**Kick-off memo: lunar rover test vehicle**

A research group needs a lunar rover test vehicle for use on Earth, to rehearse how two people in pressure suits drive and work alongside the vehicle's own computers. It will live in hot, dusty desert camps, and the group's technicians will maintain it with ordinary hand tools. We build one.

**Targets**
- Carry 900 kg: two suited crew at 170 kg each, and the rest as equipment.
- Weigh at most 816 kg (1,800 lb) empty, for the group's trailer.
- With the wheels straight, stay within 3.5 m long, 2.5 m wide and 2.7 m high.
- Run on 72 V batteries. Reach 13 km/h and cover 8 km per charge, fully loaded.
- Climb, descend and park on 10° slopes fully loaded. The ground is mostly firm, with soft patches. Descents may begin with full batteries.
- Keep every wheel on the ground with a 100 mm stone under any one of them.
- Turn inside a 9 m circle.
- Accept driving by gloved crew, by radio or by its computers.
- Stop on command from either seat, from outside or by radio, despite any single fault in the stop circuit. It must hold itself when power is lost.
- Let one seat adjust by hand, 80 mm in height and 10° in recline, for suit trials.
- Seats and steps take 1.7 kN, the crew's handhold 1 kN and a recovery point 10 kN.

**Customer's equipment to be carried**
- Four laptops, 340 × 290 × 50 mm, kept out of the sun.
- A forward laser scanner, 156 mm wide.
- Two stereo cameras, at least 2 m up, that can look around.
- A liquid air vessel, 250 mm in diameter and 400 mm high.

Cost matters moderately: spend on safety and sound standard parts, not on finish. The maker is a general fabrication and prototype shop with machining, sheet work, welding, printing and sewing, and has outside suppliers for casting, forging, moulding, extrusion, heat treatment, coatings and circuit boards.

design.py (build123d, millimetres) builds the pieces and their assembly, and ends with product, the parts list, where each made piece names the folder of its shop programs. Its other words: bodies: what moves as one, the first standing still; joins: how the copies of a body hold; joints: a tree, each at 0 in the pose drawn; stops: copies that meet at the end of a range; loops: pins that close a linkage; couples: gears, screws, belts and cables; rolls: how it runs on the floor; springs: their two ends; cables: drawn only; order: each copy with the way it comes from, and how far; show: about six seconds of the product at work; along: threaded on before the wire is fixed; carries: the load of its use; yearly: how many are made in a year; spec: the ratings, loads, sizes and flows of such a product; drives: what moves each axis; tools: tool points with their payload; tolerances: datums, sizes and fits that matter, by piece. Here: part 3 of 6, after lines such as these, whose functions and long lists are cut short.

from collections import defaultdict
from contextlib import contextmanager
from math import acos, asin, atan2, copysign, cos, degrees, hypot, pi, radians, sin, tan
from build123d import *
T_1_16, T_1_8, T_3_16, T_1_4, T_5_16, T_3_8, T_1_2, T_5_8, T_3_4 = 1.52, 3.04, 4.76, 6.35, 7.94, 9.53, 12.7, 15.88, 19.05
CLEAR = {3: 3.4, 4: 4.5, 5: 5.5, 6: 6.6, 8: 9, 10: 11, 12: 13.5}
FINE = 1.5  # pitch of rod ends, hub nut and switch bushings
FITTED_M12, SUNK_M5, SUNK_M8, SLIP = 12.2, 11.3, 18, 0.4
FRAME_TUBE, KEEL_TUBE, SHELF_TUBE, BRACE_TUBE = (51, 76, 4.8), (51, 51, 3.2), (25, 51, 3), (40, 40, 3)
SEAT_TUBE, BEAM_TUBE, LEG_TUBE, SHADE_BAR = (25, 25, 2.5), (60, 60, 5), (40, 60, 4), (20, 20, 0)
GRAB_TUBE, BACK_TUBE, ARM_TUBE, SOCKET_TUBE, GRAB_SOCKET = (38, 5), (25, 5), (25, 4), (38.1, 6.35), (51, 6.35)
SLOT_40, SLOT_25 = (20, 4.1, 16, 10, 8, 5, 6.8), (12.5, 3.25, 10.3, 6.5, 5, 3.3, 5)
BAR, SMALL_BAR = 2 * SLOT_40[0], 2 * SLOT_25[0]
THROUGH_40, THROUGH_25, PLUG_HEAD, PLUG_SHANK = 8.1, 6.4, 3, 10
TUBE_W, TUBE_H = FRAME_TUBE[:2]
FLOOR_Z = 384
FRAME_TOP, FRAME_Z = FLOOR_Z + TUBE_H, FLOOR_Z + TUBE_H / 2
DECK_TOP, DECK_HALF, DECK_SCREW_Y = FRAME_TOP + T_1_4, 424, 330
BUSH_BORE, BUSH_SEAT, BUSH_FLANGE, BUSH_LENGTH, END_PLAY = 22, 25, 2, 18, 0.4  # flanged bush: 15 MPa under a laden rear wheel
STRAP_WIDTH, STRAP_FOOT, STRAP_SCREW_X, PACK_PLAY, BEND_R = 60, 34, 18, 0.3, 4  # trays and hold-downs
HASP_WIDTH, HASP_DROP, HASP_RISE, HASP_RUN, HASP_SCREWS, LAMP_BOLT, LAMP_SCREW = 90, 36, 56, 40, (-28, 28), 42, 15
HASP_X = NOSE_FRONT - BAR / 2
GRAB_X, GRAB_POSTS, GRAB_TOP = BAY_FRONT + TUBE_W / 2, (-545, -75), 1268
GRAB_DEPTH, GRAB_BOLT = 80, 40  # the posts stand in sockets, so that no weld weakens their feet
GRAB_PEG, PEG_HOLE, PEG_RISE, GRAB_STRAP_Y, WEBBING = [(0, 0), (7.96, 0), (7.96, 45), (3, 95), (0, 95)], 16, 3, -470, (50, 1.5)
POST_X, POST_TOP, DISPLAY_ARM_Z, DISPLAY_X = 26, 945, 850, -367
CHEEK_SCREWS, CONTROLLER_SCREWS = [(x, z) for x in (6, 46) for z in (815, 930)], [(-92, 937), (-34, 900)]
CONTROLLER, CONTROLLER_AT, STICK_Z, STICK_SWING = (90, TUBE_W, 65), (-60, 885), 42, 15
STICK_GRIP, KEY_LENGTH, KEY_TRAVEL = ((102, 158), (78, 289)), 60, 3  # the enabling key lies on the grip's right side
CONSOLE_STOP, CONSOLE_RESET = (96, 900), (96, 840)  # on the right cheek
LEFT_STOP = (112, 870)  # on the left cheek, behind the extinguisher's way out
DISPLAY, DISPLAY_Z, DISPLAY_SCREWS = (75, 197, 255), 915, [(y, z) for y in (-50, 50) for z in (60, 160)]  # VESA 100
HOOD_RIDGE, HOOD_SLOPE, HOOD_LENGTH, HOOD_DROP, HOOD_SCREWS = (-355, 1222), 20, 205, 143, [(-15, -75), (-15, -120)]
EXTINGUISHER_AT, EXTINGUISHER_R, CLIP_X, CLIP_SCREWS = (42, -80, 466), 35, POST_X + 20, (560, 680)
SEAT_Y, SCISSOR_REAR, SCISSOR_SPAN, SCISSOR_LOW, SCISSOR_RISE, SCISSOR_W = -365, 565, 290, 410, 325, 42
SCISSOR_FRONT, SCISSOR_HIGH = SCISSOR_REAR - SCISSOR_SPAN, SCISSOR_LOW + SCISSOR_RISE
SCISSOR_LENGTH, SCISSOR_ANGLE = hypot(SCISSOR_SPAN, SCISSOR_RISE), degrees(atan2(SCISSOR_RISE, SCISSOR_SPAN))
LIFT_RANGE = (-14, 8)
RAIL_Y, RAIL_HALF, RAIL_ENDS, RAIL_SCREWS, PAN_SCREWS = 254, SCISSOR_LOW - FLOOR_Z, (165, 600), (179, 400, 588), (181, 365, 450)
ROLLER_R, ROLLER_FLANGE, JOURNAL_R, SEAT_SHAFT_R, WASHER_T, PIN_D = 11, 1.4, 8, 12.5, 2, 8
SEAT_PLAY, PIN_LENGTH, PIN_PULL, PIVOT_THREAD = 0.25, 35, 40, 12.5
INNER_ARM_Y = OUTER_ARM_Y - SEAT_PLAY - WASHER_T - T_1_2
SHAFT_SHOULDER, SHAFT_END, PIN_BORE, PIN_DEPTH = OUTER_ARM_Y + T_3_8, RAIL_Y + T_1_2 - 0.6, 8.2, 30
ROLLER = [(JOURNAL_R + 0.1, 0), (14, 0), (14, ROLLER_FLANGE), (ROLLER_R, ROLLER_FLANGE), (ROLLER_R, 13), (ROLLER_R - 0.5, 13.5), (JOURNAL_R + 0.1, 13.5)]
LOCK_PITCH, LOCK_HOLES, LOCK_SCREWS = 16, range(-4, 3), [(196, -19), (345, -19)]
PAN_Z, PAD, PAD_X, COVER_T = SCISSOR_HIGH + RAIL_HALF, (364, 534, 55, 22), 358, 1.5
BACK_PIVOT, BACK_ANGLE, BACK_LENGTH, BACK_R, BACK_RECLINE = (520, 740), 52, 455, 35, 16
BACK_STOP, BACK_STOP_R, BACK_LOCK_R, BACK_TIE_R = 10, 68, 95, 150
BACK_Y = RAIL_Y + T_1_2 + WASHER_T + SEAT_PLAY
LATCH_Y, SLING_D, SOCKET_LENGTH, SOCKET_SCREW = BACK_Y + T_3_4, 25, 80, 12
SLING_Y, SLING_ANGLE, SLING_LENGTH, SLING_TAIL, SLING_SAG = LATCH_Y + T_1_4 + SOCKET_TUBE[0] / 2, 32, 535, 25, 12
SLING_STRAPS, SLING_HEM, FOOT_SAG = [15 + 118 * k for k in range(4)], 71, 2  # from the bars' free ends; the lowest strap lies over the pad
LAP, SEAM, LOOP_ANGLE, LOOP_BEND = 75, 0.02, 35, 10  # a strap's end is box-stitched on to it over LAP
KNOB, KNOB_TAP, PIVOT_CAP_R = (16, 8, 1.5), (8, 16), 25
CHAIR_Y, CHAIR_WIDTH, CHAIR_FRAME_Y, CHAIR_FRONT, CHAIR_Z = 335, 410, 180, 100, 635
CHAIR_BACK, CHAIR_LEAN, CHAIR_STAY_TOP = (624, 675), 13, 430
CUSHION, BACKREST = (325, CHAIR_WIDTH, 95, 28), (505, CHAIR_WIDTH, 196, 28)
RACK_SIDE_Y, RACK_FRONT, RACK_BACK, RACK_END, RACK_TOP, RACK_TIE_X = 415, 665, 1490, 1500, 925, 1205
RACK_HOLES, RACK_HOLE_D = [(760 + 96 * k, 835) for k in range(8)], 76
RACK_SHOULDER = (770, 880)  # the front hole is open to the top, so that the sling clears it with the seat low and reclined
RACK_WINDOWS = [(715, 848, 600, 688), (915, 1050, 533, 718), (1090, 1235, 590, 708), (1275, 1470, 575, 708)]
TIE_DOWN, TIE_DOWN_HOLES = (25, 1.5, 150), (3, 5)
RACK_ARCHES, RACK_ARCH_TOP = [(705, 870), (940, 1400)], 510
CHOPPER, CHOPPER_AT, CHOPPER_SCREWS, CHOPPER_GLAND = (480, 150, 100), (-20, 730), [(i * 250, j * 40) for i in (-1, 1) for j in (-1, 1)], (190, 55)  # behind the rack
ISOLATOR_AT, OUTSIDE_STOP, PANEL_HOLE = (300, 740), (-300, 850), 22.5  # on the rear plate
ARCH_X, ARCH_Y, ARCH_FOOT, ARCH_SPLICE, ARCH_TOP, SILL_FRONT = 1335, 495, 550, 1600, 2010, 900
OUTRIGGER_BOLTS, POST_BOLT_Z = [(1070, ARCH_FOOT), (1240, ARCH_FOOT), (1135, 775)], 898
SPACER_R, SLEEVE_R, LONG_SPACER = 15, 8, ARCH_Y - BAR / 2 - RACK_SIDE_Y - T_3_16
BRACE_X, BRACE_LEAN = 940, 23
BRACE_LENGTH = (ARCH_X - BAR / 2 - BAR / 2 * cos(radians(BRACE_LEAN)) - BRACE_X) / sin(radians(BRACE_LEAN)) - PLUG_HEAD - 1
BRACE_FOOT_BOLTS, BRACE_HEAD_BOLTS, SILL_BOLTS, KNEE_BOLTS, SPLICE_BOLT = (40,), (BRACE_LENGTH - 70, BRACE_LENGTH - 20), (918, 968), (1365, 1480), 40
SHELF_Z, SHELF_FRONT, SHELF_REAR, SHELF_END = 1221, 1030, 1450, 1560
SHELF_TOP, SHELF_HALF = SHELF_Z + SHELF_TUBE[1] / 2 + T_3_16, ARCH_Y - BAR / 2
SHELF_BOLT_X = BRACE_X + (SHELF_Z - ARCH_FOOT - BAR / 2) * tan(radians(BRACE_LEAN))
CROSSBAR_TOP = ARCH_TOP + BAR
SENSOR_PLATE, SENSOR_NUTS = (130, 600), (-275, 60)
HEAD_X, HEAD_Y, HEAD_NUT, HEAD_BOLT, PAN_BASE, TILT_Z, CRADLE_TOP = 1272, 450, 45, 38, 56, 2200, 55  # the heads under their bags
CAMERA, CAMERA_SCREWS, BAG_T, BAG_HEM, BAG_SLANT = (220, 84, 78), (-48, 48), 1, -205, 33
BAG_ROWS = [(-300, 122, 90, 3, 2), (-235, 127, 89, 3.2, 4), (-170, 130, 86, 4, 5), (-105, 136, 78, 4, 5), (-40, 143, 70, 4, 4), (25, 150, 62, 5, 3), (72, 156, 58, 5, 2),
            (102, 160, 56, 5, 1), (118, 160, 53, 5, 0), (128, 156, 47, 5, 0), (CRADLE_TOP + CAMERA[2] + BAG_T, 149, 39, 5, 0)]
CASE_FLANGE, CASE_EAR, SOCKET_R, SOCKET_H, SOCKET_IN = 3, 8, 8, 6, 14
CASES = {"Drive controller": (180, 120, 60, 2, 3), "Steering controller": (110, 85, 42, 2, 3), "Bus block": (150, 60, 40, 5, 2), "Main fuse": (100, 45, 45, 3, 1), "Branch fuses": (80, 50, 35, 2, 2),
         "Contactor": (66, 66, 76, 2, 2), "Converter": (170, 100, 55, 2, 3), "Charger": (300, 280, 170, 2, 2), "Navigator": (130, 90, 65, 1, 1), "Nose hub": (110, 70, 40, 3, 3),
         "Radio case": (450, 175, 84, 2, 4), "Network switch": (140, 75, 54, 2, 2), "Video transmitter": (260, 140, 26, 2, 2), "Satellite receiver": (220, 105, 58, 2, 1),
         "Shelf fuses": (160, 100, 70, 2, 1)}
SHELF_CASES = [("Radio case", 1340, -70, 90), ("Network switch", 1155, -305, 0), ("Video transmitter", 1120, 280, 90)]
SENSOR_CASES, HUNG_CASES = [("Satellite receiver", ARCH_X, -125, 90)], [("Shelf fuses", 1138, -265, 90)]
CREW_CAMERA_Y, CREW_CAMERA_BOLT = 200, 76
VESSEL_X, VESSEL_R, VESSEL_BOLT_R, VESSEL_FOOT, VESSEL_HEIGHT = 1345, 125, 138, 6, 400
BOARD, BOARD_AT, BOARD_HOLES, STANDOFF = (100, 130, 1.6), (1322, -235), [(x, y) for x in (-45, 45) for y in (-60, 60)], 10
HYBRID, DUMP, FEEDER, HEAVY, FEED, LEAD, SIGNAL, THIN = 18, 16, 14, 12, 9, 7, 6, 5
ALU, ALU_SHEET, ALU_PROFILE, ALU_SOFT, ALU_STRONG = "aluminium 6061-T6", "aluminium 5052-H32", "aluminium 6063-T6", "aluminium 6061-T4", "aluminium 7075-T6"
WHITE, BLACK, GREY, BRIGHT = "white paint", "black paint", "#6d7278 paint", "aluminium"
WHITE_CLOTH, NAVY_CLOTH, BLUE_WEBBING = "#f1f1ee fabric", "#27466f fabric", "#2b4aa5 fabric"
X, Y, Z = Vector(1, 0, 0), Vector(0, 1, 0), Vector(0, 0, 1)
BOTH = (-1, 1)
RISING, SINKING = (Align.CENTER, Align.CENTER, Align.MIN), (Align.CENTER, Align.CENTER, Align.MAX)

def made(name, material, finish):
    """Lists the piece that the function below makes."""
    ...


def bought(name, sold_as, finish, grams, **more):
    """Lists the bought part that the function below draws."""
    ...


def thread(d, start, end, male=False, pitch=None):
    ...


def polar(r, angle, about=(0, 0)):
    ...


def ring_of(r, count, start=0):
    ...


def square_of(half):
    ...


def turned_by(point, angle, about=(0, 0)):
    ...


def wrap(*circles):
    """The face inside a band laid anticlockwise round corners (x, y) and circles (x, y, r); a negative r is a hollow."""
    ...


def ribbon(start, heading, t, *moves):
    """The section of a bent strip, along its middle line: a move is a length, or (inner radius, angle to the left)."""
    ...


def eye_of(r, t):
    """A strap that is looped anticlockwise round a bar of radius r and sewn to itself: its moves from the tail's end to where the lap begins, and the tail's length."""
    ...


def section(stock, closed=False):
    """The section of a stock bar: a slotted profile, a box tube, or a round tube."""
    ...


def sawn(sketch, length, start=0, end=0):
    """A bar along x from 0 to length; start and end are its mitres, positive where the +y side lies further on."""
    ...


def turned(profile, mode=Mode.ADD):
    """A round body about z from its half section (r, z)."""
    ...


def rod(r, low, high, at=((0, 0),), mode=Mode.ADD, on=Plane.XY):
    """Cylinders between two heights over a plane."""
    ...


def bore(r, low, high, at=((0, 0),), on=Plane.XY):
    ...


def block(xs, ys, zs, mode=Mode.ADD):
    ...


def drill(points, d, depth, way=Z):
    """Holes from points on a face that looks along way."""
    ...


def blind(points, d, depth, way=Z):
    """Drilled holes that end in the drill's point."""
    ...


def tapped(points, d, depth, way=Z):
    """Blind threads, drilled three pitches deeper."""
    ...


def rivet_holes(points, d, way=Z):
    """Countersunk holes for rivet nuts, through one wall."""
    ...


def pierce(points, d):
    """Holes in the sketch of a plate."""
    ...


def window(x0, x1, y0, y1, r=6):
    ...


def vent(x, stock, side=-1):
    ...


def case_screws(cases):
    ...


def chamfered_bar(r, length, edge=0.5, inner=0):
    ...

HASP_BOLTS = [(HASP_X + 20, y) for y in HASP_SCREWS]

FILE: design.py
@made("Lid hasp", ALU_SHEET, BRIGHT)
def make_lid_hasp():
    """Hooks over the lid's front edge and carries the work light."""
    turn = BEND_R + T_1_8
    with BuildPart() as p:
        strip = ribbon((-BEND_R - T_1_8 / 2, -HASP_DROP), 90, T_1_8, HASP_DROP - BEND_R, (BEND_R, -90), HASP_RUN, (BEND_R, 90), HASP_RISE - turn)
        extrude(Plane.XZ * strip, HASP_WIDTH / 2, both=True)
        bore(CLEAR[5] / 2, 0, T_1_8, [(x - HASP_X, y) for x, y in HASP_BOLTS])
        drill([(HASP_RUN + BEND_R, k * LAMP_SCREW, LAMP_BOLT) for k in BOTH], CLEAR[5], T_1_8, -X)
    return p.part


@bought("Work light", "LED work light 24 V 10 W", "chrome", 250, threads=[thread(5, (0, k * LAMP_SCREW, 0), (8, k * LAMP_SCREW, 0)) for k in BOTH])
def make_work_light():
    with BuildPart() as p:
        block((0, 8), (-24, 24), (-7, 26))
        rod(20, -6, 34, [(0, 38)], on=Plane.YZ)
        chamfer(p.edges().filter_by(GeomType.CIRCLE).group_by(Axis.X)[0], 3)
        drill([(0, k * LAMP_SCREW, 0) for k in BOTH], 5, 8, -X)
    return p.part


# ---------------------------------------------------------------- grab frame and console
def grab_post():
    sawn(section(GRAB_TUBE), GRAB_TOP - FRAME_TOP, 0, 45)
    bore(CLEAR[8] / 2, -GRAB_TUBE[0], GRAB_TUBE[0], [(GRAB_BOLT, 0)], Plane.XZ)


@made("Outer grab post", ALU, BRIGHT)
def make_outer_grab_post():
    with BuildPart() as p:
        grab_post()
        drill([(GRAB_TOP - FRAME_TOP + PEG_RISE, GRAB_TUBE[0] / 2, 0)], PEG_HOLE, 8, Y)
    return p.part


@made("Inner grab post", ALU, BRIGHT)
def make_inner_grab_post():
    with BuildPart() as p:
        grab_post()
    return p.part


@made("Grab bar", ALU, BRIGHT)
def make_grab_bar():
    with BuildPart() as p:
        sawn(section(GRAB_TUBE), GRAB_POSTS[1] - GRAB_POSTS[0], -45, 45)
    return p.part


@made("Grab socket", ALU, WHITE)
def make_grab_socket():
    with BuildPart() as p:
        sawn(section(GRAB_SOCKET), GRAB_DEPTH)
        bore(CLEAR[8] / 2, -GRAB_SOCKET[0], GRAB_SOCKET[0], [(GRAB_BOLT, 0)], Plane.XZ)
    return p.part


@made("Grab peg", ALU, BRIGHT)
def make_grab_peg():
    with BuildPart() as p:
        turned(GRAB_PEG)
    return p.part


@made("Grab strap", "fabric", BLUE_WEBBING)
def make_grab_strap():
    """Drawn about the bar: sewn round it, down, and sewn into a hand loop."""
    r, t = GRAB_TUBE[0] / 2 + 0.05, WEBBING[1]
    (top, tail), (hand, _) = eye_of(r, t), eye_of(32, t)
    with BuildPart() as p:
        start = Vector(polar(r + t / 2, -5)) + Vector(polar(tail, -95))
        strip = ribbon(start, 85, t, *top, LAP + 20, (60, -9), 225 + LAP, *hand[::-1])
        extrude(Plane.XZ * strip, WEBBING[0] / 2, both=True)
    return p.part


POST_FRONT = POST_X - TUBE_H / 2


@made("Console post", ALU, WHITE)
def make_console_post():
    """Its +z side looks to the rear."""
    with BuildPart() as p:
        sawn(section(FRAME_TUBE), POST_TOP - FRAME_TOP)
        for k in BOTH:
            rivet_holes([(z - FRAME_TOP, k * TUBE_W / 2, x - POST_X) for x, z in CHEEK_SCREWS], 5, Y * k)
        rivet_holes([(z - FRAME_TOP, TUBE_W / 2, CLIP_X - POST_X) for z in CLIP_SCREWS], 5, Y)
        vent(25, FRAME_TUBE)
    return p.part


@made("Post cap", ALU, WHITE)
def make_post_cap():
    with BuildPart() as p:
        with BuildSketch():
            RectangleRounded(TUBE_H, TUBE_W, 2)
        extrude(amount=T_3_16)
    return p.part


def cheek(holes, d):
    """Drawn about the top of the post."""
    with BuildPart() as p:
        with BuildSketch():
            add(wrap((-69, -145, 4), (105, -145, 4), (105, 3, 4), (-133, 3, 4), (-133, -18, 4), (-73, -70)))
            pierce([(x - POST_X, z - POST_TOP) for x, z in CHEEK_SCREWS + CONTROLLER_SCREWS], CLEAR[5])
            pierce([(x - POST_X, z - POST_TOP) for x, z in holes], d)
        extrude(amount=T_1_8)
    return p.part


@made("Left cheek", ALU, WHITE)
def make_left_cheek():
    return cheek([LEFT_STOP], PANEL_HOLE)


@made("Right cheek", ALU, WHITE)
def make_right_cheek():
    return cheek([CONSOLE_STOP, CONSOLE_RESET], PANEL_HOLE)


@made("Display arm", ALU, GREY)
def make_display_arm():
    with BuildPart() as p:
        sawn(section(GRAB_TUBE), POST_FRONT - DISPLAY_X)
        vent(150, GRAB_TUBE)
    return p.part


@made("Display plate", ALU, WHITE)
def make_display_plate():
    """Drawn about the end of the arm."""
    low = DISPLAY_Z - DISPLAY_ARM_Z
    with BuildPart() as p:
        with BuildSketch():
            add(wrap((0, 0, 30), (60, low + 40, 10), (60, low + 170, 10), (-60, low + 170, 10), (-60, low + 40, 10)))
            pierce([(y, low + z) for y, z in DISPLAY_SCREWS], CLEAR[4])
        extrude(amount=T_3_8)
    return p.part


HOOD_BOLTS = [(x - DISPLAY_X, z - DISPLAY_Z) for x, z in (turned_by(point, HOOD_SLOPE, HOOD_RIDGE) for point in HOOD_SCREWS)]


@bought("Display", "rugged touchscreen 10 inch 24 V 25 W, VESA 100", "#ecebe6 plastic", 2600,
        threads=[thread(4, (0, y, z), (8, y, z)) for y, z in DISPLAY_SCREWS] + [thread(4, (x, k * DISPLAY[1] / 2, z), (x, k * (DISPLAY[1] / 2 - 8), z)) for x, z in HOOD_BOLTS for k in BOTH])
def make_display():
    depth, width, height = DISPLAY
    with BuildPart() as p:
        extrude(Plane.XZ * wrap((4, 4, 4), (depth - 4, 4, 4), (depth - 4, 150, 4), (26, height - 4, 4), (4, height - 4, 4)), width / 2, both=True)
        block((depth - 3, depth), (16 - width / 2, width / 2 - 16), (16, 140), Mode.SUBTRACT)
        drill([(0, y, z) for y, z in DISPLAY_SCREWS], 4, 8, -X)
        for k in BOTH:
            drill([(x, k * width / 2, z) for x, z in HOOD_BOLTS], 4, 8, Y * k)
    return p.part


@made("Display hood", ALU_SHEET, WHITE)
def make_display_hood():
    """Drawn about its ridge."""
    half, r, t = DISPLAY[1] / 2, 2, T_1_16
    with BuildPart() as p:
        strip = ribbon((-half - t / 2, -HOOD_DROP), 90, t, HOOD_DROP - r - t, (r, -90), 2 * (half - r), (r, -90), HOOD_DROP - r - t)
        extrude(Plane.YZ * strip, HOOD_LENGTH, dir=-X)
        bore(CLEAR[4] / 2, -half - t, half + t, HOOD_SCREWS, Plane.XZ)
    return p.part


# Fore and aft sets the speed, and sideways steers. Its springs, which are inside it, bring it back to neutral, and it acts only while its key is held.
HAND_CONTROLLER = "two-axis spring-centred Hall joystick 5 V with enabling key"
STICK_R, GIMBAL, TRUNNION_R = 7, (11.5, 16, 5), 3.5  # the ring's bore, outside and half height
CONTROLLER_BOLTS = [(x - CONTROLLER_AT[0], z - CONTROLLER_AT[1]) for x, z in CONTROLLER_SCREWS]


@bought("Controller base", HAND_CONTROLLER, "black plastic", 600,
        threads=[thread(5, (x, k * TUBE_W / 2, z), (x, k * (TUBE_W / 2 - 8), z)) for x, z in CONTROLLER_BOLTS for k in BOTH])
def make_controller_base():
    """The sides of its square gate stop the stick."""
    with BuildPart() as p:
        Box(*CONTROLLER, align=RISING)
        block((26, 45), (-20, 20), (CONTROLLER[2], CONTROLLER[2] + 26))
        with Locations((0, 0, STICK_Z)):
            Sphere(hypot(*GIMBAL[1:]) + 0.3, mode=Mode.SUBTRACT)
        with BuildSketch(Plane.XY.offset(STICK_Z)):
            Rectangle(*[2 * STICK_R / cos(radians(STICK_SWING))] * 2)
        extrude(amount=CONTROLLER[2] - STICK_Z, taper=-STICK_SWING, mode=Mode.SUBTRACT)
        bore(TRUNNION_R + 0.05, -22.1, 22.1, [(0, STICK_Z)], Plane.XZ)
        for k in BOTH:
            drill([(x, k * TUBE_W / 2, z) for x, z in CONTROLLER_BOLTS], 5, 8, Y * k)
    return p.part


@bought("Controller gimbal", HAND_CONTROLLER, "steel", 30)
def make_controller_gimbal():
    inner, outer, half = GIMBAL
    with BuildPart() as p:
        rod(outer, -half, half)
        rod(TRUNNION_R, -22, 22, on=Plane.XZ)
        Sphere(inner, mode=Mode.SUBTRACT)
        bore(TRUNNION_R + 0.05, -outer, outer, on=Plane.YZ)
    return p.part

def along_stick(a, b):
    """A plane at a that looks toward b, with its x to the right."""
    run = Vector(b[0] - a[0], 0, b[1] - a[1])
    return Plane((a[0], 0, a[1]), x_dir=Y, z_dir=run), run.length


def enabling_key(play=0, travel=0, mode=Mode.ADD):
    """The key, or its room, in the middle of the upright grip."""
    plane, length = along_stick(*STICK_GRIP)
    with Locations(plane.location * Pos(0, 0, length / 2)):
        for start, end, width in ((2 - travel, 5, 11), (5, 13, 8)):
            with Locations(((start + end) / 2, 0, 0)):
                Box(end - start, width + play, KEY_LENGTH + play, mode=mode)


@bought("Controller stick", HAND_CONTROLLER, BRIGHT, 350)
def make_controller_stick():
    """A cranked grip that a pressurised glove can rest on; drawn about its pivot."""
    with BuildPart() as p:
        Sphere(GIMBAL[0] - 0.1)
        rod(TRUNNION_R, 1 - GIMBAL[1], GIMBAL[1] - 1, on=Plane.YZ)
        rod(STICK_R, 0, 50)
        for r, a, b in ((11, (0, 48), (-8, 146)), (11.5, (-42, 143), (106, 166)), (10, *STICK_GRIP)):
            plane, length = along_stick(a, b)
            rod(r, 0, length, on=plane)
        enabling_key(0.2, KEY_TRAVEL, Mode.SUBTRACT)
    return p.part


@bought("Enabling key", HAND_CONTROLLER, "black plastic", 10)
def make_enabling_key():
    with BuildPart() as p:
        enabling_key()
    return p.part


PANEL_SWITCH_R = 11


@bought("Stop button", "emergency stop button 22 mm, two positive-opening NC contacts 24 V 6 A", "#c0281e plastic", 70, threads=[thread(2 * PANEL_SWITCH_R, (0, 0, 0), (0, 0, -18), True, FINE)])
def make_stop_button():
    with BuildPart() as p:
        turned([(0, -42), (9, -42), (9, -18), (PANEL_SWITCH_R, -18), (PANEL_SWITCH_R, 0), (15, 0), (15, 8), (10, 8), (10, 16), (20, 18), (20, 24), (12, 30), (0, 31)])
    return p.part


@bought("Reset button", "push button 22 mm, changeover contact 24 V 2 A", "#2b4aa5 plastic", 40, threads=[thread(2 * PANEL_SWITCH_R, (0, 0, 0), (0, 0, -18), True, FINE)])
def make_reset_button():
    with BuildPart() as p:
        turned([(0, -42), (9, -42), (9, -18), (PANEL_SWITCH_R, -18), (PANEL_SWITCH_R, 0), (15, 0), (15, 8), (11, 8), (11, 12), (0, 13)])
    return p.part


@bought("Isolator", "battery isolator switch 96 V 250 A with key and terminal cover", "#c0281e plastic", 260, threads=[thread(2 * PANEL_SWITCH_R, (0, 0, 0), (0, 0, -18), True, FINE)])
def make_isolator():
    with BuildPart() as p:
        turned([(0, -42), (9, -42), (9, -18), (PANEL_SWITCH_R, -18), (PANEL_SWITCH_R, 0), (32, 0), (32, 22), (12, 26), (12, 32), (0, 32)])
        block((-30, 30), (-6, 6), (30, 48))
    return p.part


@bought("Switch nut", "panel nut M22 x 1.5", "black plastic", 6, threads=[thread(2 * PANEL_SWITCH_R, (0, 0, 0), (0, 0, 7), pitch=FINE)])
def make_switch_nut():
    with BuildPart() as p:
        with BuildSketch():
            RegularPolygon(13.5, 6, major_radius=False)
            pierce([(0, 0)], 2 * PANEL_SWITCH_R)
        extrude(amount=7)
    return p.part


@bought("Extinguisher", "dry powder extinguisher 1 kg", "#b8261c paint", 1800)
def make_extinguisher():
    r = EXTINGUISHER_R
    with BuildPart() as p:
        turned([(0, 0), (r - 5, 0), (r, 5), (r, 250), (r - 3, 268), (r - 12, 284), (12, 294), (12, 304), (0, 304)])
        block((-20, 22), (-10, 10), (302, 324))
    return p.part


@bought("Extinguisher clip", "vehicle bracket with band clip for a 70 mm extinguisher", "zinc steel", 220)
def make_extinguisher_clip():
    """Drawn about the extinguisher's foot."""
    r, back, x = EXTINGUISHER_R, -TUBE_W / 2 - EXTINGUISHER_AT[1], CLIP_X - EXTINGUISHER_AT[0]
    with BuildPart() as p:
        block((x - 14, x + 16), (back - 2, back), (-3, 250))
        rod(r + 2, -3, 10)
        rod(r + 2, 232, 250)
        for zs in ((-3, 10), (232, 250)):
            block((x - 14, x + 16), (20, back), zs)
        bore(r, 0, 260)
        drill([(x, back, z - EXTINGUISHER_AT[2]) for z in CLIP_SCREWS], CLEAR[5], 2, Y)
    return p.part


# ---------------------------------------------------------------- left seat
SLOT_ENDS = [SCISSOR_REAR - SCISSOR_LENGTH * cos(radians(SCISSOR_ANGLE + swing)) for swing in LIFT_RANGE]


def scissor_holes():
    """The pivot and the slot of a rail, whose ends stop the lift; x as on the vehicle, y from the pivots' height."""
    pierce([(SCISSOR_REAR, 0)], 2 * ROLLER_R + 0.3)
    with Locations((sum(SLOT_ENDS) / 2, 0)):
        SlotCenterToCenter(SLOT_ENDS[1] - SLOT_ENDS[0] - 0.3, 2 * ROLLER_R + 0.3, mode=Mode.SUBTRACT)


@made("Base rail", ALU, BRIGHT)
def make_base_rail():
    with BuildPart() as p:
        with BuildSketch():
            with Locations((sum(RAIL_ENDS) / 2, 0)):
                RectangleRounded(RAIL_ENDS[1] - RAIL_ENDS[0], 2 * RAIL_HALF, 3)
            scissor_holes()
        extrude(amount=T_1_2)
        tapped([(x, -RAIL_HALF, T_1_2 / 2) for x in RAIL_SCREWS], 6, 13, -Y)
    return p.part


@made("Tray rail", ALU, BRIGHT)
def make_tray_rail():
    """Its rear end rises into the quadrant that sets the back."""
    pivot = (BACK_PIVOT[0], BACK_PIVOT[1] - SCISSOR_HIGH)
    short = degrees(END_PLAY / BACK_STOP_R)
    stops = [polar(BACK_STOP_R, BACK_ANGLE - angle, pivot) for angle in (short, BACK_RECLINE / 2, BACK_RECLINE - short)]
    with BuildPart() as p:
        with BuildSketch():
            add(wrap((RAIL_ENDS[0] + 3, 3 - RAIL_HALF, 3), (580, 20 - RAIL_HALF, 20), (*polar(BACK_LOCK_R, BACK_ANGLE - BACK_RECLINE, pivot), 16),
                     (*polar(BACK_LOCK_R, BACK_ANGLE, pivot), 16), (552, 66, 8), (541, RAIL_HALF + 3, -3), (RAIL_ENDS[0] + 3, RAIL_HALF - 3, 3)))
            scissor_holes()
            pierce([pivot], 10)
            pierce(LOCK_SCREWS, 5)
            pierce([polar(BACK_LOCK_R, BACK_ANGLE - f * BACK_RECLINE, pivot) for f in (0, 0.5, 1)], PIN_BORE)
            SlotArc(Edge.make_three_point_arc(*stops), BACK_STOP + 2 * END_PLAY, mode=Mode.SUBTRACT)
        extrude(amount=T_1_2)
        tapped([(x, RAIL_HALF, T_1_2 / 2) for x in PAN_SCREWS], 5, 13, Y)
    return p.part


@made("Lock plate", ALU, BRIGHT)
def make_lock_plate():
    with BuildPart() as p:
        with BuildSketch():
            window_x = (LOCK_SCREWS[0][0] - 16, LOCK_SCREWS[1][0] + 14)
            with Locations((sum(window_x) / 2, -5)):
                RectangleRounded(window_x[1] - window_x[0], 50, 4)
            pierce([(SCISSOR_FRONT + k * LOCK_PITCH, 0) for k in LOCK_HOLES], PIN_BORE)
            pierce(LOCK_SCREWS, CLEAR[5])
        extrude(amount=T_1_4)
    return p.part


def scissor_arm(middle, t):
    with BuildPart() as p:
        with BuildSketch():
            SlotCenterToCenter(SCISSOR_LENGTH, SCISSOR_W)
            pierce([(k * SCISSOR_LENGTH / 2, 0) for k in BOTH], 2 * SEAT_SHAFT_R + 0.3)
            pierce([(0, 0)], middle)
        extrude(amount=t)
    return p.part


@made("Outer scissor arm", ALU, "#85868a paint")
def make_outer_scissor_arm():
    return scissor_arm(12, T_3_8)


@made("Inner scissor arm", ALU, "#85868a paint")
def make_inner_scissor_arm():
    return scissor_arm(10, T_1_2)


@made("Scissor web", ALU, "#85868a paint")
def make_scissor_web():
    """Ties the inner arms together; it is cut away toward both shafts."""
    reach, half = SCISSOR_LENGTH / 2 - 30, INNER_ARM_Y
    with BuildPart() as p:
        with BuildSketch():
            add(wrap(*(c for k in BOTH for c in ((k * reach, -k * half), (k * reach, k * (22 - half)), (k * 82, k * (150 - half), -36),
                                                 (k * 82, k * (half - 150), -36), (k * reach, k * (half - 22)), (k * reach, k * half)))))
        extrude(amount=T_3_16)
    return p.part


SEAT_SHAFT = [(0, -SHAFT_END), (JOURNAL_R - 0.5, -SHAFT_END), (JOURNAL_R, 0.5 - SHAFT_END), (JOURNAL_R, -SHAFT_SHOULDER), (SEAT_SHAFT_R, -SHAFT_SHOULDER)]
SEAT_SHAFT += [(r, -z) for r, z in SEAT_SHAFT[::-1]]


@made("Seat shaft", ALU, BRIGHT)
def make_seat_shaft():
    with BuildPart() as p:
        turned(SEAT_SHAFT)
        for k in BOTH:
            blind([(0, 0, k * SHAFT_END)], PIN_BORE, PIN_DEPTH, Z * k)
    return p.part


@made("Seat roller", "acetal (POM)", "white plastic")
def make_seat_roller():
    with BuildPart() as p:
        turned(ROLLER)
    return p.part


@bought("Thrust washer", "bronze thrust washer 12 x 26 x 2", "bronze", 7, material="phosphor bronze")
def make_thrust_washer():
    with BuildPart() as p:
        rod(13, 0, WASHER_T)
        bore(6.15, 0, WASHER_T)
    return p.part


def shoulder_screw(shoulder):
    """z = 0 is where its shoulder seats."""
    with BuildPart() as p:
        turned([(0, -PIVOT_THREAD), (5, -PIVOT_THREAD), (5, 0), (5.97, 0), (5.97, shoulder), (9, shoulder), (9, shoulder + 8), (8, shoulder + 9), (0, shoulder + 9)])
        with BuildSketch(Plane.XY.offset(shoulder + 9)):
            RegularPolygon(3, 6, major_radius=False)
        extrude(amount=-5, mode=Mode.SUBTRACT)
    return p.part


@bought("Scissor pivot", "shoulder screw 12 x 12, its M10 thread cut to 12.5", "stainless steel", 32, threads=[thread(10, (0, 0, 0), (0, 0, -PIVOT_THREAD), True)])
def make_scissor_pivot():
    return shoulder_screw(12)


@bought("Back pivot", "shoulder screw 12 x 25, its M10 thread cut to 12.5", "stainless steel", 44, threads=[thread(10, (0, 0, 0), (0, 0, -PIVOT_THREAD), True)])
def make_back_pivot():
    return shoulder_screw(25)


@bought("Lock pin", "hardened detent pin 8 x 35 with button handle", "stainless steel", 25)
def make_lock_pin():
    with BuildPart() as p:  # without the sprung ball that presses on its hole
        turned([(0, -PIN_LENGTH), (PIN_D / 2 - 1, -PIN_LENGTH), (PIN_D / 2, 1 - PIN_LENGTH), (PIN_D / 2, 0), (6.5, 0), (6.5, 12), (12, 15), (12, 20), (0, 21)])
    return p.part


@made("Seat pan", ALU, BRIGHT)
def make_seat_pan():
    holes = [(x, k * (RAIL_Y + T_1_2 / 2)) for x in PAN_SCREWS for k in BOTH]
    with BuildPart() as p:
        with BuildSketch():
            for rear, half in ((PAD_X + PAD[0] / 2, RAIL_Y + T_1_2), (PAN_SCREWS[-1] + 18, RAIL_Y + T_1_2 + 8)):
                with Locations(((RAIL_ENDS[0] + rear) / 2, 0)):
                    RectangleRounded(rear - RAIL_ENDS[0], 2 * half, 6)
            pierce(holes, CLEAR[5])
        extrude(amount=T_3_16)
        with Locations(*((x, y, T_3_16) for x, y in holes)):
            Cone(CLEAR[5] / 2, SUNK_M5 / 2, (SUNK_M5 - CLEAR[5]) / 2, align=SINKING, mode=Mode.SUBTRACT)
    return p.part


TUCK = 5  # a cover's lower edge turns in under its cushion


def padding(size, inset=0):
    """A cushion's shape inside its cover, from z = 0."""
    length, width, height, r = size
    with BuildPart() as p:
        with Locations((0, 0, inset - TUCK)):
            Box(length - 2 * inset, width - 2 * inset, height + TUCK - 2 * inset, align=RISING)
        fillet(p.edges(), r - inset)
        split(bisect_by=Plane.XY, keep=Keep.TOP)
    return p.part


def cover(size):
    with BuildPart() as p:  # sewn from panels, and drawn as one skin
        add(padding(size))
        add(padding(size, COVER_T), mode=Mode.SUBTRACT)
    return p.part


def foam_section(size):
    return size[0] - 2 * COVER_T, size[2] - COVER_T, size[3] - COVER_T


def foam(size):
    """A sawn block along x, which lies across the vehicle."""
    with BuildPart() as p:
        with BuildSketch(Plane.YZ):
            RectangleRounded(*foam_section(size))
        extrude(amount=size[1] / 2 - size[3], both=True)
    return p.part


@made("Pad foam", "foam", "grey foam")
def make_pad_foam():
    return foam(PAD)


@made("Pad cover", "fabric", NAVY_CLOTH)
def make_pad_cover():
    return cover(PAD)


@made("Back arm", ALU, WHITE)
def make_back_arm():
    with BuildPart() as p:
        with BuildSketch():
            add(wrap((0, 0, BACK_R + 5), (BACK_LENGTH, 0, BACK_R - 3)))
            pierce([(0, 0)], 12)
            pierce([(BACK_STOP_R, 0)], BACK_STOP)
            pierce([(BACK_LOCK_R, 0)], PIN_BORE)
        extrude(amount=T_3_4)
    return p.part


@made("Back tie", ALU, WHITE)
def make_back_tie():
    with BuildPart() as p:
        sawn(section(BACK_TUBE), 2 * BACK_Y)
        vent(BACK_Y, BACK_TUBE)
    return p.part


@made("Latch plate", ALU, WHITE)
def make_latch_plate():
    """Carries a sling bar's socket, and has two eyes for a suit's backpack; drawn about the top of the arm."""
    with BuildPart() as p:
        with BuildSketch():
            add(wrap((*polar(-52, SLING_ANGLE), 19), (70, -24, 8), (104, 12, 10), (0, 2, 26)))
            pierce([(62, -4), (88, 4)], 8.5)
        extrude(amount=T_1_4)
    return p.part


@made("Sling socket", ALU, WHITE)
def make_sling_socket():
    with BuildPart() as p:
        sawn(section(SOCKET_TUBE), SOCKET_LENGTH)
        drill([(SOCKET_LENGTH - SOCKET_SCREW, SOCKET_TUBE[0] / 2, 0)], CLEAR[6], 10, Y)
    return p.part


SLING_BAR_PROFILE = chamfered_bar(SLING_D / 2, SLING_LENGTH + SLING_TAIL, 2)


@made("Sling bar", ALU_STRONG, BRIGHT)
def make_sling_bar():
    """Stands free from its socket, so it is solid and isn't welded."""
    with BuildPart() as p:
        turned(SLING_BAR_PROFILE)
        tapped([(0, SLING_D / 2, SLING_LENGTH + SLING_TAIL - SOCKET_SCREW)], 6, 12, Y)
        tapped([(0, 0, 0)], *KNOB_TAP, -Z)
    return p.part


KNOB_PROFILE = chamfered_bar(*KNOB, CLEAR[KNOB_TAP[0]] / 2)


@made("Bar knob", ALU, BRIGHT)
def make_bar_knob():
    """Keeps the straps' loops on their bar."""
    with BuildPart() as p:
        turned(KNOB_PROFILE)
    return p.part


@made("Pivot cap", ALU, BRIGHT)
def make_pivot_cap():
    with BuildPart() as p:
        with BuildSketch():
            Circle(PIVOT_CAP_R)
            pierce([(0, 0)], FITTED_M12)
        extrude(amount=T_1_8)
    return p.part


SLING_WRAP, SLING_T = SLING_D / 2 + 0.05, 1
SLING_EYE, SLING_EYE_TAIL = eye_of(SLING_WRAP, WEBBING[1])


def sling_curve(sag):
    """Where a strap's tail ends, where the strap under it begins to curve, and the radius of that curve."""
    end = Vector(polar(SLING_WRAP + WEBBING[1] / 2, 90 - sag, (-SLING_Y, 0))) + Vector(polar(SLING_EYE_TAIL, -sag))
    onward = end + Vector(polar(WEBBING[1] + SEAM, -90 - sag)) + Vector(polar(2, -sag))
    return end, onward, -onward.X / sin(radians(sag)) - WEBBING[1] / 2


def sling_strap(sag):
    """Has a sewn loop round each bar, and sags between them; the bars run along x."""
    start, _, r = sling_curve(sag)
    side = [*SLING_EYE, LAP + 2]
    with BuildPart() as p:
        extrude(Plane.YZ * ribbon(start, 180 - sag, WEBBING[1], *side, (r, 2 * sag), *side[::-1]), WEBBING[0], dir=X)
    return p.part


@made("Sling strap", "fabric", BLUE_WEBBING)
def make_sling_strap():
    return sling_strap(SLING_SAG)


@made("Lowest strap", "fabric", BLUE_WEBBING)
def make_lowest_strap():
    return sling_strap(FOOT_SAG)


@made("Sling cloth", "fabric", NAVY_CLOTH)
def make_sling_cloth():
    """Is sewn under the upper three straps."""
    t, lead, (_, onward, r) = SLING_T, LAP, sling_curve(SLING_SAG)
    start = onward - Vector(polar(lead, -SLING_SAG)) - Vector(polar((WEBBING[1] + t) / 2, 90 - SLING_SAG))
    with BuildPart() as p:
        extrude(Plane.YZ * ribbon(start, -SLING_SAG, t, lead, (r + WEBBING[1], 2 * SLING_SAG), lead), SLING_STRAPS[-1] - SLING_HEM + WEBBING[0], dir=X)
    return p.part


# ---------------------------------------------------------------- right seat
STAY_OFFSET = T_3_16 + SEAT_TUBE[0] / 2
STAY_LENGTH = (CHAIR_BACK[1] - FLOOR_Z) / cos(radians(CHAIR_LEAN)) + CHAIR_STAY_TOP


def stay_x(z):
    return CHAIR_BACK[0] + STAY_OFFSET / cos(radians(CHAIR_LEAN)) + (z - CHAIR_BACK[1]) * tan(radians(CHAIR_LEAN))


CHAIR_RAIL_Z = CHAIR_Z - SEAT_TUBE[1] / 2


@made("Chair stay", ALU, WHITE)
def make_chair_stay():
    with BuildPart() as p:
        sawn(section(SEAT_TUBE), STAY_LENGTH, -CHAIR_LEAN, 0)
    return p.part


@made("Chair rail", ALU, WHITE)
def make_chair_rail():
    with BuildPart() as p:
        sawn(section(SEAT_TUBE), stay_x(CHAIR_RAIL_Z) - SEAT_TUBE[0] / 2 / cos(radians(CHAIR_LEAN)) - CHAIR_FRONT, 0, CHAIR_LEAN)
    return p.part


@made("Chair leg", ALU, WHITE)
def make_chair_leg():
    with BuildPart() as p:
        sawn(section(SEAT_TUBE), CHAIR_Z - SEAT_TUBE[1] - FLOOR_Z)
        vent(100, SEAT_TUBE)
    return p.part


def cushion_board(size):
    with BuildPart() as p:
        with BuildSketch():
            RectangleRounded(size[0] - 10, size[1] - 10, size[3] - 5)
        extrude(amount=T_3_16)
    return p.part


@made("Chair pan", ALU, WHITE)
def make_chair_pan():
    return cushion_board(CUSHION)


@made("Chair back", ALU, WHITE)
def make_chair_back():
    return cushion_board(BACKREST)


@made("Cushion foam", "foam", "grey foam")
def make_cushion_foam():
    return foam(CUSHION)


@made("Cushion cover", "fabric", WHITE_CLOTH)
def make_cushion_cover():
    return cover(CUSHION)


@made("Backrest foam", "foam", "grey foam")
def make_backrest_foam():
    return foam(BACKREST)


@made("Backrest cover", "fabric", WHITE_CLOTH)
def make_backrest_cover():
    return cover(BACKREST)


# ---------------------------------------------------------------- rear rack and arch
@made("Rack side", ALU, WHITE)
def make_rack_side():
    """x and y are the vehicle's x and z."""
    arches = [c for x0, x1 in RACK_ARCHES for c in ((x0, DECK_TOP), (x0 + 10, RACK_ARCH_TOP - 10, -10), (x1 - 10, RACK_ARCH_TOP - 10, -10), (x1, DECK_TOP))]
    with BuildPart() as p:
        with BuildSketch():
            add(wrap((RACK_FRONT, DECK_TOP), *arches, (RACK_END, DECK_TOP), (RACK_END - 8, RACK_TOP - 8, 8), (940, RACK_TOP - 30, 30), (RACK_HOLES[0][0] + 56, RACK_SHOULDER[1], 10),
                     (*RACK_HOLES[0], -RACK_HOLE_D / 2), (RACK_FRONT + 45, RACK_SHOULDER[0], 20), (RACK_FRONT + 30, 700, 30)))
            pierce(RACK_HOLES[1:], RACK_HOLE_D)
            for opening in RACK_WINDOWS:
                window(*opening)
            pierce(OUTRIGGER_BOLTS + [(ARCH_X, POST_BOLT_Z)], CLEAR[8])
        extrude(amount=T_3_16)
    return p.part


@made("Rack back", ALU, WHITE)
def make_rack_back():
    with BuildPart() as p:
        with BuildSketch():
            with Locations((0, (DECK_TOP + RACK_TOP) / 2)):
                Rectangle(2 * RACK_SIDE_Y, RACK_TOP - DECK_TOP)
            pierce([(96 * k, RACK_HOLES[0][1]) for k in range(-2, 3)], RACK_HOLE_D)
            for y in (-350, -100, 150):
                window(y, y + 200, 540, 670)
            pierce([ISOLATOR_AT, OUTSIDE_STOP], PANEL_HOLE)
            pierce([(CHOPPER_AT[0] + y, CHOPPER_AT[1] + z) for y, z in CHOPPER_SCREWS], CLEAR[6])
        extrude(amount=T_3_16)
    return p.part


@made("Tie-down", "fabric", "#c2413a fabric")
def make_tie_down():
    """Is looped through a lightening hole and over the rack's edge, with its tail outside; drawn about the inner top edge."""
    width, t, tail = TIE_DOWN
    drop, outside = RACK_TOP - RACK_HOLES[0][1] - (RACK_HOLE_D ** 2 - width ** 2) ** 0.5 / 2, T_3_16 + t + 0.1
    with BuildPart() as p:
        strip = ribbon((-outside - 1.5 * t, -tail), 90, t, tail - t, (t, -90), outside, (t, -90), drop - 2 * t, (t, -90), T_3_16, (t, -90), 35)
        extrude(Plane.YZ * strip, width / 2, both=True)
    return p.part


@made("Rack tie", ALU, WHITE)
def make_rack_tie():
    with BuildPart() as p:
        sawn(section(SEAT_TUBE), 2 * RACK_SIDE_Y)
        vent(RACK_SIDE_Y, SEAT_TUBE)
    return p.part


@bought("Air vessel", "vacuum-jacketed liquid air vessel 12 litres with fill and relief valves", "stainless steel", 17000, material="stainless steel 304")
def make_air_vessel():
    r, top = VESSEL_R, VESSEL_HEIGHT
    with BuildPart() as p:
        rod(r, 0, top - 50)
        fillet(p.edges().group_by(Axis.Z)[-1], 70)
        rod(28, top - 60, top - 20)
        rod(8, top - 25, top)
        rod(9, -70, 70, [(0, top - 34)], on=Plane.XZ)
        rod(15, 0, VESSEL_FOOT, ring_of(VESSEL_BOLT_R, 4, 45))
        bore(CLEAR[6] / 2, 0, VESSEL_FOOT, ring_of(VESSEL_BOLT_R, 4, 45))
    return p.part


@made("Outrigger", ALU, WHITE)
def make_outrigger():
    """Carries the arch's sill from the rack; x and y are the vehicle's x and z."""
    (x0, z0), (x1, _), (x2, z2) = OUTRIGGER_BOLTS
    with BuildPart() as p:
        with BuildSketch():
            add(wrap((x0 - 28, z0 - 8, 10), (x1 + 24, z0 - 8, 10), (x1 + 10, z0 + 62, 8), (x2, z2 - 12, 36)))
            pierce(OUTRIGGER_BOLTS, CLEAR[8])
            pierce([(x2, 622)], 84)
            pierce([(x2, 716)], 68)
        extrude(amount=T_3_16)
    return p.part


LONG_SPACER_PROFILE = chamfered_bar(SPACER_R, LONG_SPACER, inner=CLEAR[8] / 2)
SHORT_SPACER_PROFILE = chamfered_bar(SPACER_R, LONG_SPACER - T_3_16, inner=CLEAR[8] / 2)
# Sleeves keep the bolts from crushing the box tubes
BRACE_SLEEVE_PROFILE, SHELF_SLEEVE_PROFILE = (chamfered_bar(SLEEVE_R, stock[0] - 2 * stock[2] - SLIP, inner=CLEAR[8] / 2) for stock in (BRACE_TUBE, SHELF_TUBE))


@made("Brace sleeve", ALU, BRIGHT)
def make_brace_sleeve():
    with BuildPart() as p:
        turned(BRACE_SLEEVE_PROFILE)
    return p.part


@made("Shelf sleeve", ALU, BRIGHT)
def make_shelf_sleeve():
    with BuildPart() as p:
        turned(SHELF_SLEEVE_PROFILE)
    return p.part


def tube_plug(stock):
    """Closes a tube that ends at x = 0 and lies toward -x."""
    *size, wall = stock
    with BuildPart() as p:
        for shrink, amount in ((0, PLUG_HEAD), (2 * wall - 0.06, -PLUG_SHANK)):
            with BuildSketch(Plane.YZ):
                Rectangle(size[0] - shrink, size[1] - shrink)
            extrude(amount=amount)
        chamfer(p.edges().group_by(Axis.X)[-1], 1.5)
    return p.part


@bought("Brace plug", "ribbed tube insert 40 x 40", "#b9bcc0 plastic", 12, material="LDPE")
def make_brace_plug():
    return tube_plug(BRACE_TUBE)


@bought("Shelf plug", "ribbed tube insert 25 x 51", "#6d7278 plastic", 10, material="LDPE")
def make_shelf_plug():
    return tube_plug(SHELF_TUBE)


@bought("Chair plug", "ribbed tube insert 25 x 25", "white plastic", 5, material="LDPE")
def make_chair_plug():
    return tube_plug(SEAT_TUBE)


@made("Long spacer", ALU, BRIGHT)
def make_long_spacer():
    with BuildPart() as p:
        turned(LONG_SPACER_PROFILE)
    return p.part


@made("Short spacer", ALU, BRIGHT)
def make_short_spacer():
    with BuildPart() as p:
        turned(SHORT_SPACER_PROFILE)
    return p.part


def cross_holes(xs, on=Plane.XZ, half=9):
    """Bolt holes through a slotted bar's core."""
    bore(THROUGH_40 / 2, -half, half, [(x, 0) for x in xs], on)


POST_FOOT = ARCH_FOOT + BAR / 2


@made("Arch sill", ALU_PROFILE, BRIGHT)
def make_arch_sill():
    with BuildPart() as p:
        sawn(section(SLOT_40), ARCH_X + BAR / 2 - SILL_FRONT)
        cross_holes([x - SILL_FRONT for x in (*SILL_BOLTS, *(x for x, _ in OUTRIGGER_BOLTS[:2]))])
        cross_holes([ARCH_X - SILL_FRONT], Plane.XY)
    return p.part


@made("Lower post", ALU_PROFILE, BRIGHT)
def make_lower_post():
    """Its slots look forward and back."""
    with BuildPart() as p:
        sawn(section(SLOT_40, closed=True), ARCH_SPLICE - POST_FOOT)
        drill([(0, 0, 0)], 8, 28, -X)
        cross_holes([z - POST_FOOT for z in (POST_BOLT_Z, SHELF_Z, *KNEE_BOLTS)], half=BAR / 2)
        cross_holes([ARCH_SPLICE - SPLICE_BOLT - POST_FOOT], Plane.XY)
    return p.part


@made("Upper post", ALU_PROFILE, BRIGHT)
def make_upper_post():
    with BuildPart() as p:
        sawn(section(SLOT_40, closed=True), ARCH_TOP - ARCH_SPLICE)
        drill([(ARCH_TOP - ARCH_SPLICE, 0, 0)], 8, 28, X)
        cross_holes([SPLICE_BOLT], Plane.XY)
    return p.part


@made("Splice plate", ALU, BRIGHT)
def make_splice_plate():
    with BuildPart() as p:
        with BuildSketch():
            RectangleRounded(BAR - 2, 2 * SPLICE_BOLT + 40, 4)
            pierce([(0, k * SPLICE_BOLT) for k in BOTH], CLEAR[8])
        extrude(amount=T_3_16)
    return p.part


@made("Crossbar", ALU_PROFILE, BRIGHT)
def make_crossbar():
    with BuildPart() as p:
        sawn(section(SLOT_40), 2 * ARCH_Y + BAR)
        cross_holes([BAR / 2, 2 * ARCH_Y + BAR / 2], Plane.XY)
    return p.part


def on_brace(along, aside=0):
    """The vehicle's x and z of a place on the brace; aside is toward the front."""
    return turned_by((along, aside), 90 - BRACE_LEAN, (BRACE_X, POST_FOOT))


SHELF_ON_BRACE = (SHELF_Z - POST_FOOT) / cos(radians(BRACE_LEAN))
FOOT_BOLTS = [(x, ARCH_FOOT) for x in SILL_BOLTS] + [on_brace(s) for s in BRACE_FOOT_BOLTS]
KNEE_PLATE_BOLTS = [(ARCH_X, z) for z in KNEE_BOLTS] + [on_brace(s) for s in BRACE_HEAD_BOLTS]


@made("Brace", ALU_PROFILE, BRIGHT)
def make_brace():
    with BuildPart() as p:
        sawn(section(BRACE_TUBE), BRACE_LENGTH, -BRACE_LEAN, 0)
        bore(CLEAR[8] / 2, -BAR / 2, BAR / 2, [(s, 0) for s in (*BRACE_FOOT_BOLTS, SHELF_ON_BRACE, *BRACE_HEAD_BOLTS)])
    return p.part


@made("Foot plate", ALU, BRIGHT)
def make_foot_plate():
    with BuildPart() as p:
        with BuildSketch():
            add(wrap(*((*bolt, 16) for bolt in FOOT_BOLTS)))
            pierce(FOOT_BOLTS, CLEAR[8])
        extrude(amount=T_3_16)
    return p.part


@made("Knee plate", ALU, BRIGHT)
def make_knee_plate():
    with BuildPart() as p:
        with BuildSketch():
            add(wrap((*KNEE_PLATE_BOLTS[2], 19), (*KNEE_PLATE_BOLTS[0], 19), (*KNEE_PLATE_BOLTS[1], 19)))
            pierce(KNEE_PLATE_BOLTS, CLEAR[8])
        extrude(amount=T_3_16)
    return p.part


@made("Shelf rail", ALU, GREY)
def make_shelf_rail():
    with BuildPart() as p:
        sawn(section(SHELF_TUBE), SHELF_END - SHELF_FRONT)
        bore(CLEAR[8] / 2, -SHELF_TUBE[0] / 2, SHELF_TUBE[0] / 2, [(x - SHELF_FRONT, 0) for x in (SHELF_BOLT_X, ARCH_X)], Plane.XZ)
    return p.part


@made("Shelf", ALU, BLACK)
def make_shelf():
    with BuildPart() as p:
        with BuildSketch():
            with Locations(((SHELF_FRONT + SHELF_REAR) / 2, 0)):
                RectangleRounded(SHELF_REAR - SHELF_FRONT, 2 * SHELF_HALF - 12, 6)
            pierce(case_screws(HUNG_CASES), CLEAR[5])
        extrude(amount=T_3_16)
        rivet_holes([(x, y, T_3_16) for x, y in case_screws(SHELF_CASES)], 5)
    return p.part


CREW_CAMERA_BOLTS = [(ARCH_X, CREW_CAMERA_Y + k * CREW_CAMERA_BOLT) for k in BOTH]


@made("Sensor plate", ALU, BRIGHT)
def make_sensor_plate():
    """Its units' screws end over the crossbar's slot."""
    with BuildPart() as p:
        with BuildSketch():
            RectangleRounded(*SENSOR_PLATE, 10)
            pierce([(0, y) for y in SENSOR_NUTS], CLEAR[8])
            pierce([(x - ARCH_X, y) for x, y in case_screws(SENSOR_CASES) + CREW_CAMERA_BOLTS], 5)
        extrude(amount=T_1_4)
    return p.part


@bought("Crew camera", "outdoor crew camera 12 V 6 W", "#c9ccd0 plastic", 1100)
def make_crew_camera():
    with BuildPart() as p:
        turned([(0, 0), (68, 0), (68, 24), (62, 30), (22, 32), (22, 44), (0, 44)])
        with BuildSketch(Plane.XZ):
            with Locations((0, 68)):
                RectangleRounded(66, 52, 12)
        extrude(amount=26, both=True)
        rod(17, -46, 0, [(0, 68)], on=Plane.YZ)
        bore(13, -46, -40, [(0, 68)], Plane.YZ)
        rod(10, 0, CASE_FLANGE, [(0, k * CREW_CAMERA_BOLT) for k in BOTH])
        bore(CLEAR[5] / 2, 0, CASE_FLANGE, [(0, k * CREW_CAMERA_BOLT) for k in BOTH])
    return p.part


@made("Head plate", ALU, BRIGHT)
def make_head_plate():
    """Drawn about the pan axis."""
    reach = ARCH_X - HEAD_X
    with BuildPart() as p:
        with BuildSketch():
            with Locations(((reach + BAR / 2 - 50) / 2, 0)):
                RectangleRounded(reach + BAR / 2 + 50, 2 * HEAD_NUT + 24, 10)
            pierce([(reach, k * HEAD_NUT) for k in BOTH], CLEAR[8])
            pierce(square_of(HEAD_BOLT), 5)
        extrude(amount=T_1_4)
    return p.part


PAN_TILT = "pan-tilt servo unit 24 V 15 W with two worm-geared motors, encoders and slip ring"
HEAD_Z = CROSSBAR_TOP + T_1_4
TILT_HEIGHT = TILT_Z - HEAD_Z


@bought("Pan base", PAN_TILT, BLACK, 900)
def make_pan_base():
    with BuildPart() as p:
        with BuildSketch():
            RectangleRounded(2 * HEAD_BOLT + 16, 2 * HEAD_BOLT + 16, 8)
            pierce(square_of(HEAD_BOLT), CLEAR[5])
        extrude(amount=CASE_FLANGE)
        rod(44, 0, PAN_BASE)
        bore(15.04, PAN_BASE - 30, PAN_BASE)
        bore(20, PAN_BASE - 38.1, PAN_BASE - 29.9)
    return p.part


@bought("Pan turret", PAN_TILT, BLACK, 800)
def make_pan_turret():
    with BuildPart() as p:
        extrude(Plane.XZ * wrap((-30, PAN_BASE + 0.1), (30, PAN_BASE + 0.1), (0, TILT_HEIGHT, 34)), 30, both=True)
        rod(15, PAN_BASE - 30, PAN_BASE + 1)
        rod(19.5, PAN_BASE - 38, PAN_BASE - 30)
        bore(8.04, -30, 30, [(0, TILT_HEIGHT)], Plane.XZ)
    return p.part


@bought("Tilt cradle", PAN_TILT, BRIGHT, 300)
def make_tilt_cradle():
    """Drawn about the tilt axis."""
    with BuildPart() as p:
        extrude(Plane.XZ * wrap((0, 0, 20), (32, CRADLE_TOP), (-32, CRADLE_TOP)), 36, both=True)
        block((-60, 60), (-30.1, 30.1), (-30, CRADLE_TOP - 5), Mode.SUBTRACT)
        block((-58, 58), (-36, 36), (CRADLE_TOP - 5, CRADLE_TOP))
        rod(8, -36, 36, on=Plane.XZ)
        bore(CLEAR[6] / 2, CRADLE_TOP - 5, CRADLE_TOP, [(x, 0) for x in CAMERA_SCREWS])
    return p.part


@bought("Camera", "stereo pair camera in a weatherproof housing 24 V 5 W", "#c9ccd0 paint", 1200, threads=[thread(6, (x, 0, 0), (x, 0, 10)) for x in CAMERA_SCREWS])
def make_camera():
    length, width, height = CAMERA
    with BuildPart() as p:
        with BuildSketch(Plane.YZ):
            with Locations((0, height / 2)):
                RectangleRounded(width, height, 18)
        extrude(amount=length / 2, both=True)
        bore(29, -length / 2, 14 - length / 2, [(0, height / 2)], Plane.YZ)
        rod(18, 6 - length / 2, 15 - length / 2, [(0, height / 2)], on=Plane.YZ)
        drill([(x, 0, 0) for x in CAMERA_SCREWS], 6, 10, -Z)
    return p.part

# The bag's mouth lies on a slant, so that it rides over the crossbar on its +y side
BAG_MOUTH = Pos(0, 0, BAG_HEM) * Rot(X=BAG_SLANT)


def bag_body(inset):
    """The bag, or the room in it, standing on its mouth."""
    def on_cloth(row, k):
        z, length, width, full, crease = BAG_ROWS[row]
        c, s = polar(1, 15 * k)
        ripple = crease * sin(radians(75 * k + 130 * row))
        return Vector((length + ripple) * copysign(abs(c) ** (2 / full), c), (width + ripple) * copysign(abs(s) ** (2 / full), s), z)

    def loft_through(rows):
        return Solid.make_loft([Wire([Edge.make_spline(points, periodic=True, parameters=list(range(25)))]) for points in rows])

    rows = [[on_cloth(row, k) for k in range(24)] for row in range(len(BAG_ROWS))]
    skin = loft_through(rows).faces().sort_by(SortBy.AREA)[-1]
    sides = [[point - skin.normal_at(point) * inset for point in points] for points in rows[:-1]]
    rows = [[Vector(point.X, point.Y, BAG_ROWS[0][0]) for point in sides[0]], *sides[1:], [point - Z * inset for point in rows[-1]]]
    return loft_through(rows).transform_shape(Matrix(BAG_MOUTH.inverse().wrapped.Transformation()))


@made("Dust bag", "fabric", WHITE_CLOTH)
def make_dust_bag():
    with BuildPart() as p:  # sewn from panels, and drawn as one skin
        add(bag_body(0))
        add(bag_body(BAG_T), mode=Mode.SUBTRACT)
        split(bisect_by=Plane.XY, keep=Keep.TOP)
    return p.part


# ---------------------------------------------------------------- electrics
def socket_at(name, i, j):
    """The foot of a case's socket, counted along its length and across it."""
    length, width, height, *counts = CASES[name]
    return (*((size - 2 * SOCKET_IN) * (k / (n - 1) - 0.5) if n > 1 else 0 for size, n, k in zip((length, width), counts, (i, j))), height)


def cased(name, fins=0, socket=SOCKET_R):
    """A sealed case on a flange, with cooling fins on top if it needs them."""
    length, width, height, along, across = CASES[name]
    with BuildPart() as p:
        with BuildSketch():
            RectangleRounded(length + 4 * CASE_EAR, width, 5)
            pierce([(k * (length / 2 + CASE_EAR), 0) for k in BOTH], CLEAR[5])
        extrude(amount=CASE_FLANGE)
        with BuildSketch():
            RectangleRounded(length, width, 5)
        extrude(amount=height)
        chamfer(p.edges().group_by(Axis.Z)[-1], 2)
        if fins:
            with Locations((0, 0, height)), GridLocations(0, (width - 20) / fins, 1, fins):
                Box(length / 2, 4, 16, mode=Mode.SUBTRACT)
        rod(socket, height, height + SOCKET_H, [socket_at(name, i, j)[:2] for i in range(along) for j in range(across)])
    return p.part


@bought("Drive controller", "brushless servo controller 72 V, 70 A rated, 90 A peak, with supply current limit, brake output, safe torque off and CAN", BLACK, 2200)
def make_drive_controller():
    return cased("Drive controller", fins=8, socket=HYBRID / 2 + 2)


@bought("Steering controller", "servo controller 72 V 15 A with brake output, safe torque off and CAN", BLACK, 600)
def make_steering_controller():
    return cased("Steering controller", fins=5)


@bought("Bus block", "two-pole distribution block 250 A with branch fuses", "#b3261e plastic", 450)
def make_bus_block():
    return cased("Bus block", socket=DUMP / 2 + 1)


@bought("Main fuse", "fuse 200 A 125 V DC in a covered holder", "black plastic", 300)
def make_main_fuse():
    return cased("Main fuse")


@bought("Branch fuses", "two-way covered fuse holder 125 V DC, 30 A and 15 A", "black plastic", 140)
def make_branch_fuses():
    return cased("Branch fuses")


@bought("Contactor", "sealed contactor 250 A with precharge and mirror contact, coil 24 V 8 W", "black plastic", 500)
def make_contactor():
    return cased("Contactor")


@bought("Converter", "isolated converter 72 V to 24 V 600 W and 12 V 100 W with fused outputs", BRIGHT, 1600)
def make_converter():
    return cased("Converter", fins=6)


@bought("Charger", "isolated class II on-board charger 84 V 20 A for 24 lithium iron phosphate cells, with power plant controller", BLACK, 11000)
def make_charger():
    return cased("Charger", fins=12)


@bought("Brake chopper", "brake chopper 72 V with fan-cooled resistor 0.8 ohm, 3 kW rated, 9 kW for 60 s", "zinc steel", 6000)
def make_brake_chopper():
    """Switches in at 86 V, and burns what the batteries can't take on a descent; its gland looks along -y."""
    length, width, height = CHOPPER
    with BuildPart() as p:
        with BuildSketch():
            RectangleRounded(length + 5 * CASE_EAR, width, 5)
            pierce(CHOPPER_SCREWS, CLEAR[6])
        extrude(amount=CASE_FLANGE)
        Box(*CHOPPER, align=RISING)
        with Locations((0, 0, height)), GridLocations(24, 0, 18, 1):
            Box(8, width - 30, 6, mode=Mode.SUBTRACT)
        rod(DUMP / 2 + 4, width / 2, width / 2 + SOCKET_H, [CHOPPER_GLAND], on=Plane.XZ)
    return p.part


@bought("Shelf fuses", "24 V distribution box with self-resetting fuses", BLACK, 500)
def make_shelf_fuses():
    return cased("Shelf fuses")


@bought("Navigator", "inertial and satellite navigator 24 V 12 W", "#c9ccd0 paint", 1400)
def make_navigator():
    return cased("Navigator")


@bought("Nose hub", "24 V distribution box with self-resetting fuses and Ethernet to CAN gateway", BRIGHT, 450)
def make_nose_hub():
    return cased("Nose hub")


@bought("Radio case", "wireless router and two-channel radio stop receiver 24 V 25 W", BLACK, 3800)
def make_radio_case():
    return cased("Radio case")


@bought("Network switch", "Ethernet switch 8 ports 24 V 6 W", "#ecebe6 plastic", 500)
def make_network_switch():
    return cased("Network switch")


@bought("Video transmitter", "video transmitter 5.8 GHz 12 V 10 W", BLACK, 900)
def make_video_transmitter():
    return cased("Video transmitter", fins=7)


@bought("Satellite receiver", "satellite antenna and receiver 24 V 3 W with Ethernet", BLACK, 900)
def make_satellite_receiver():
    return cased("Satellite receiver")


@made("Stop board", "FR4", "green")
def make_stop_board():
    with BuildPart() as p:
        with BuildSketch():
            Rectangle(*BOARD[:2])
            pierce(BOARD_HOLES, 3.2)
        extrude(amount=BOARD[2])
    return p.part
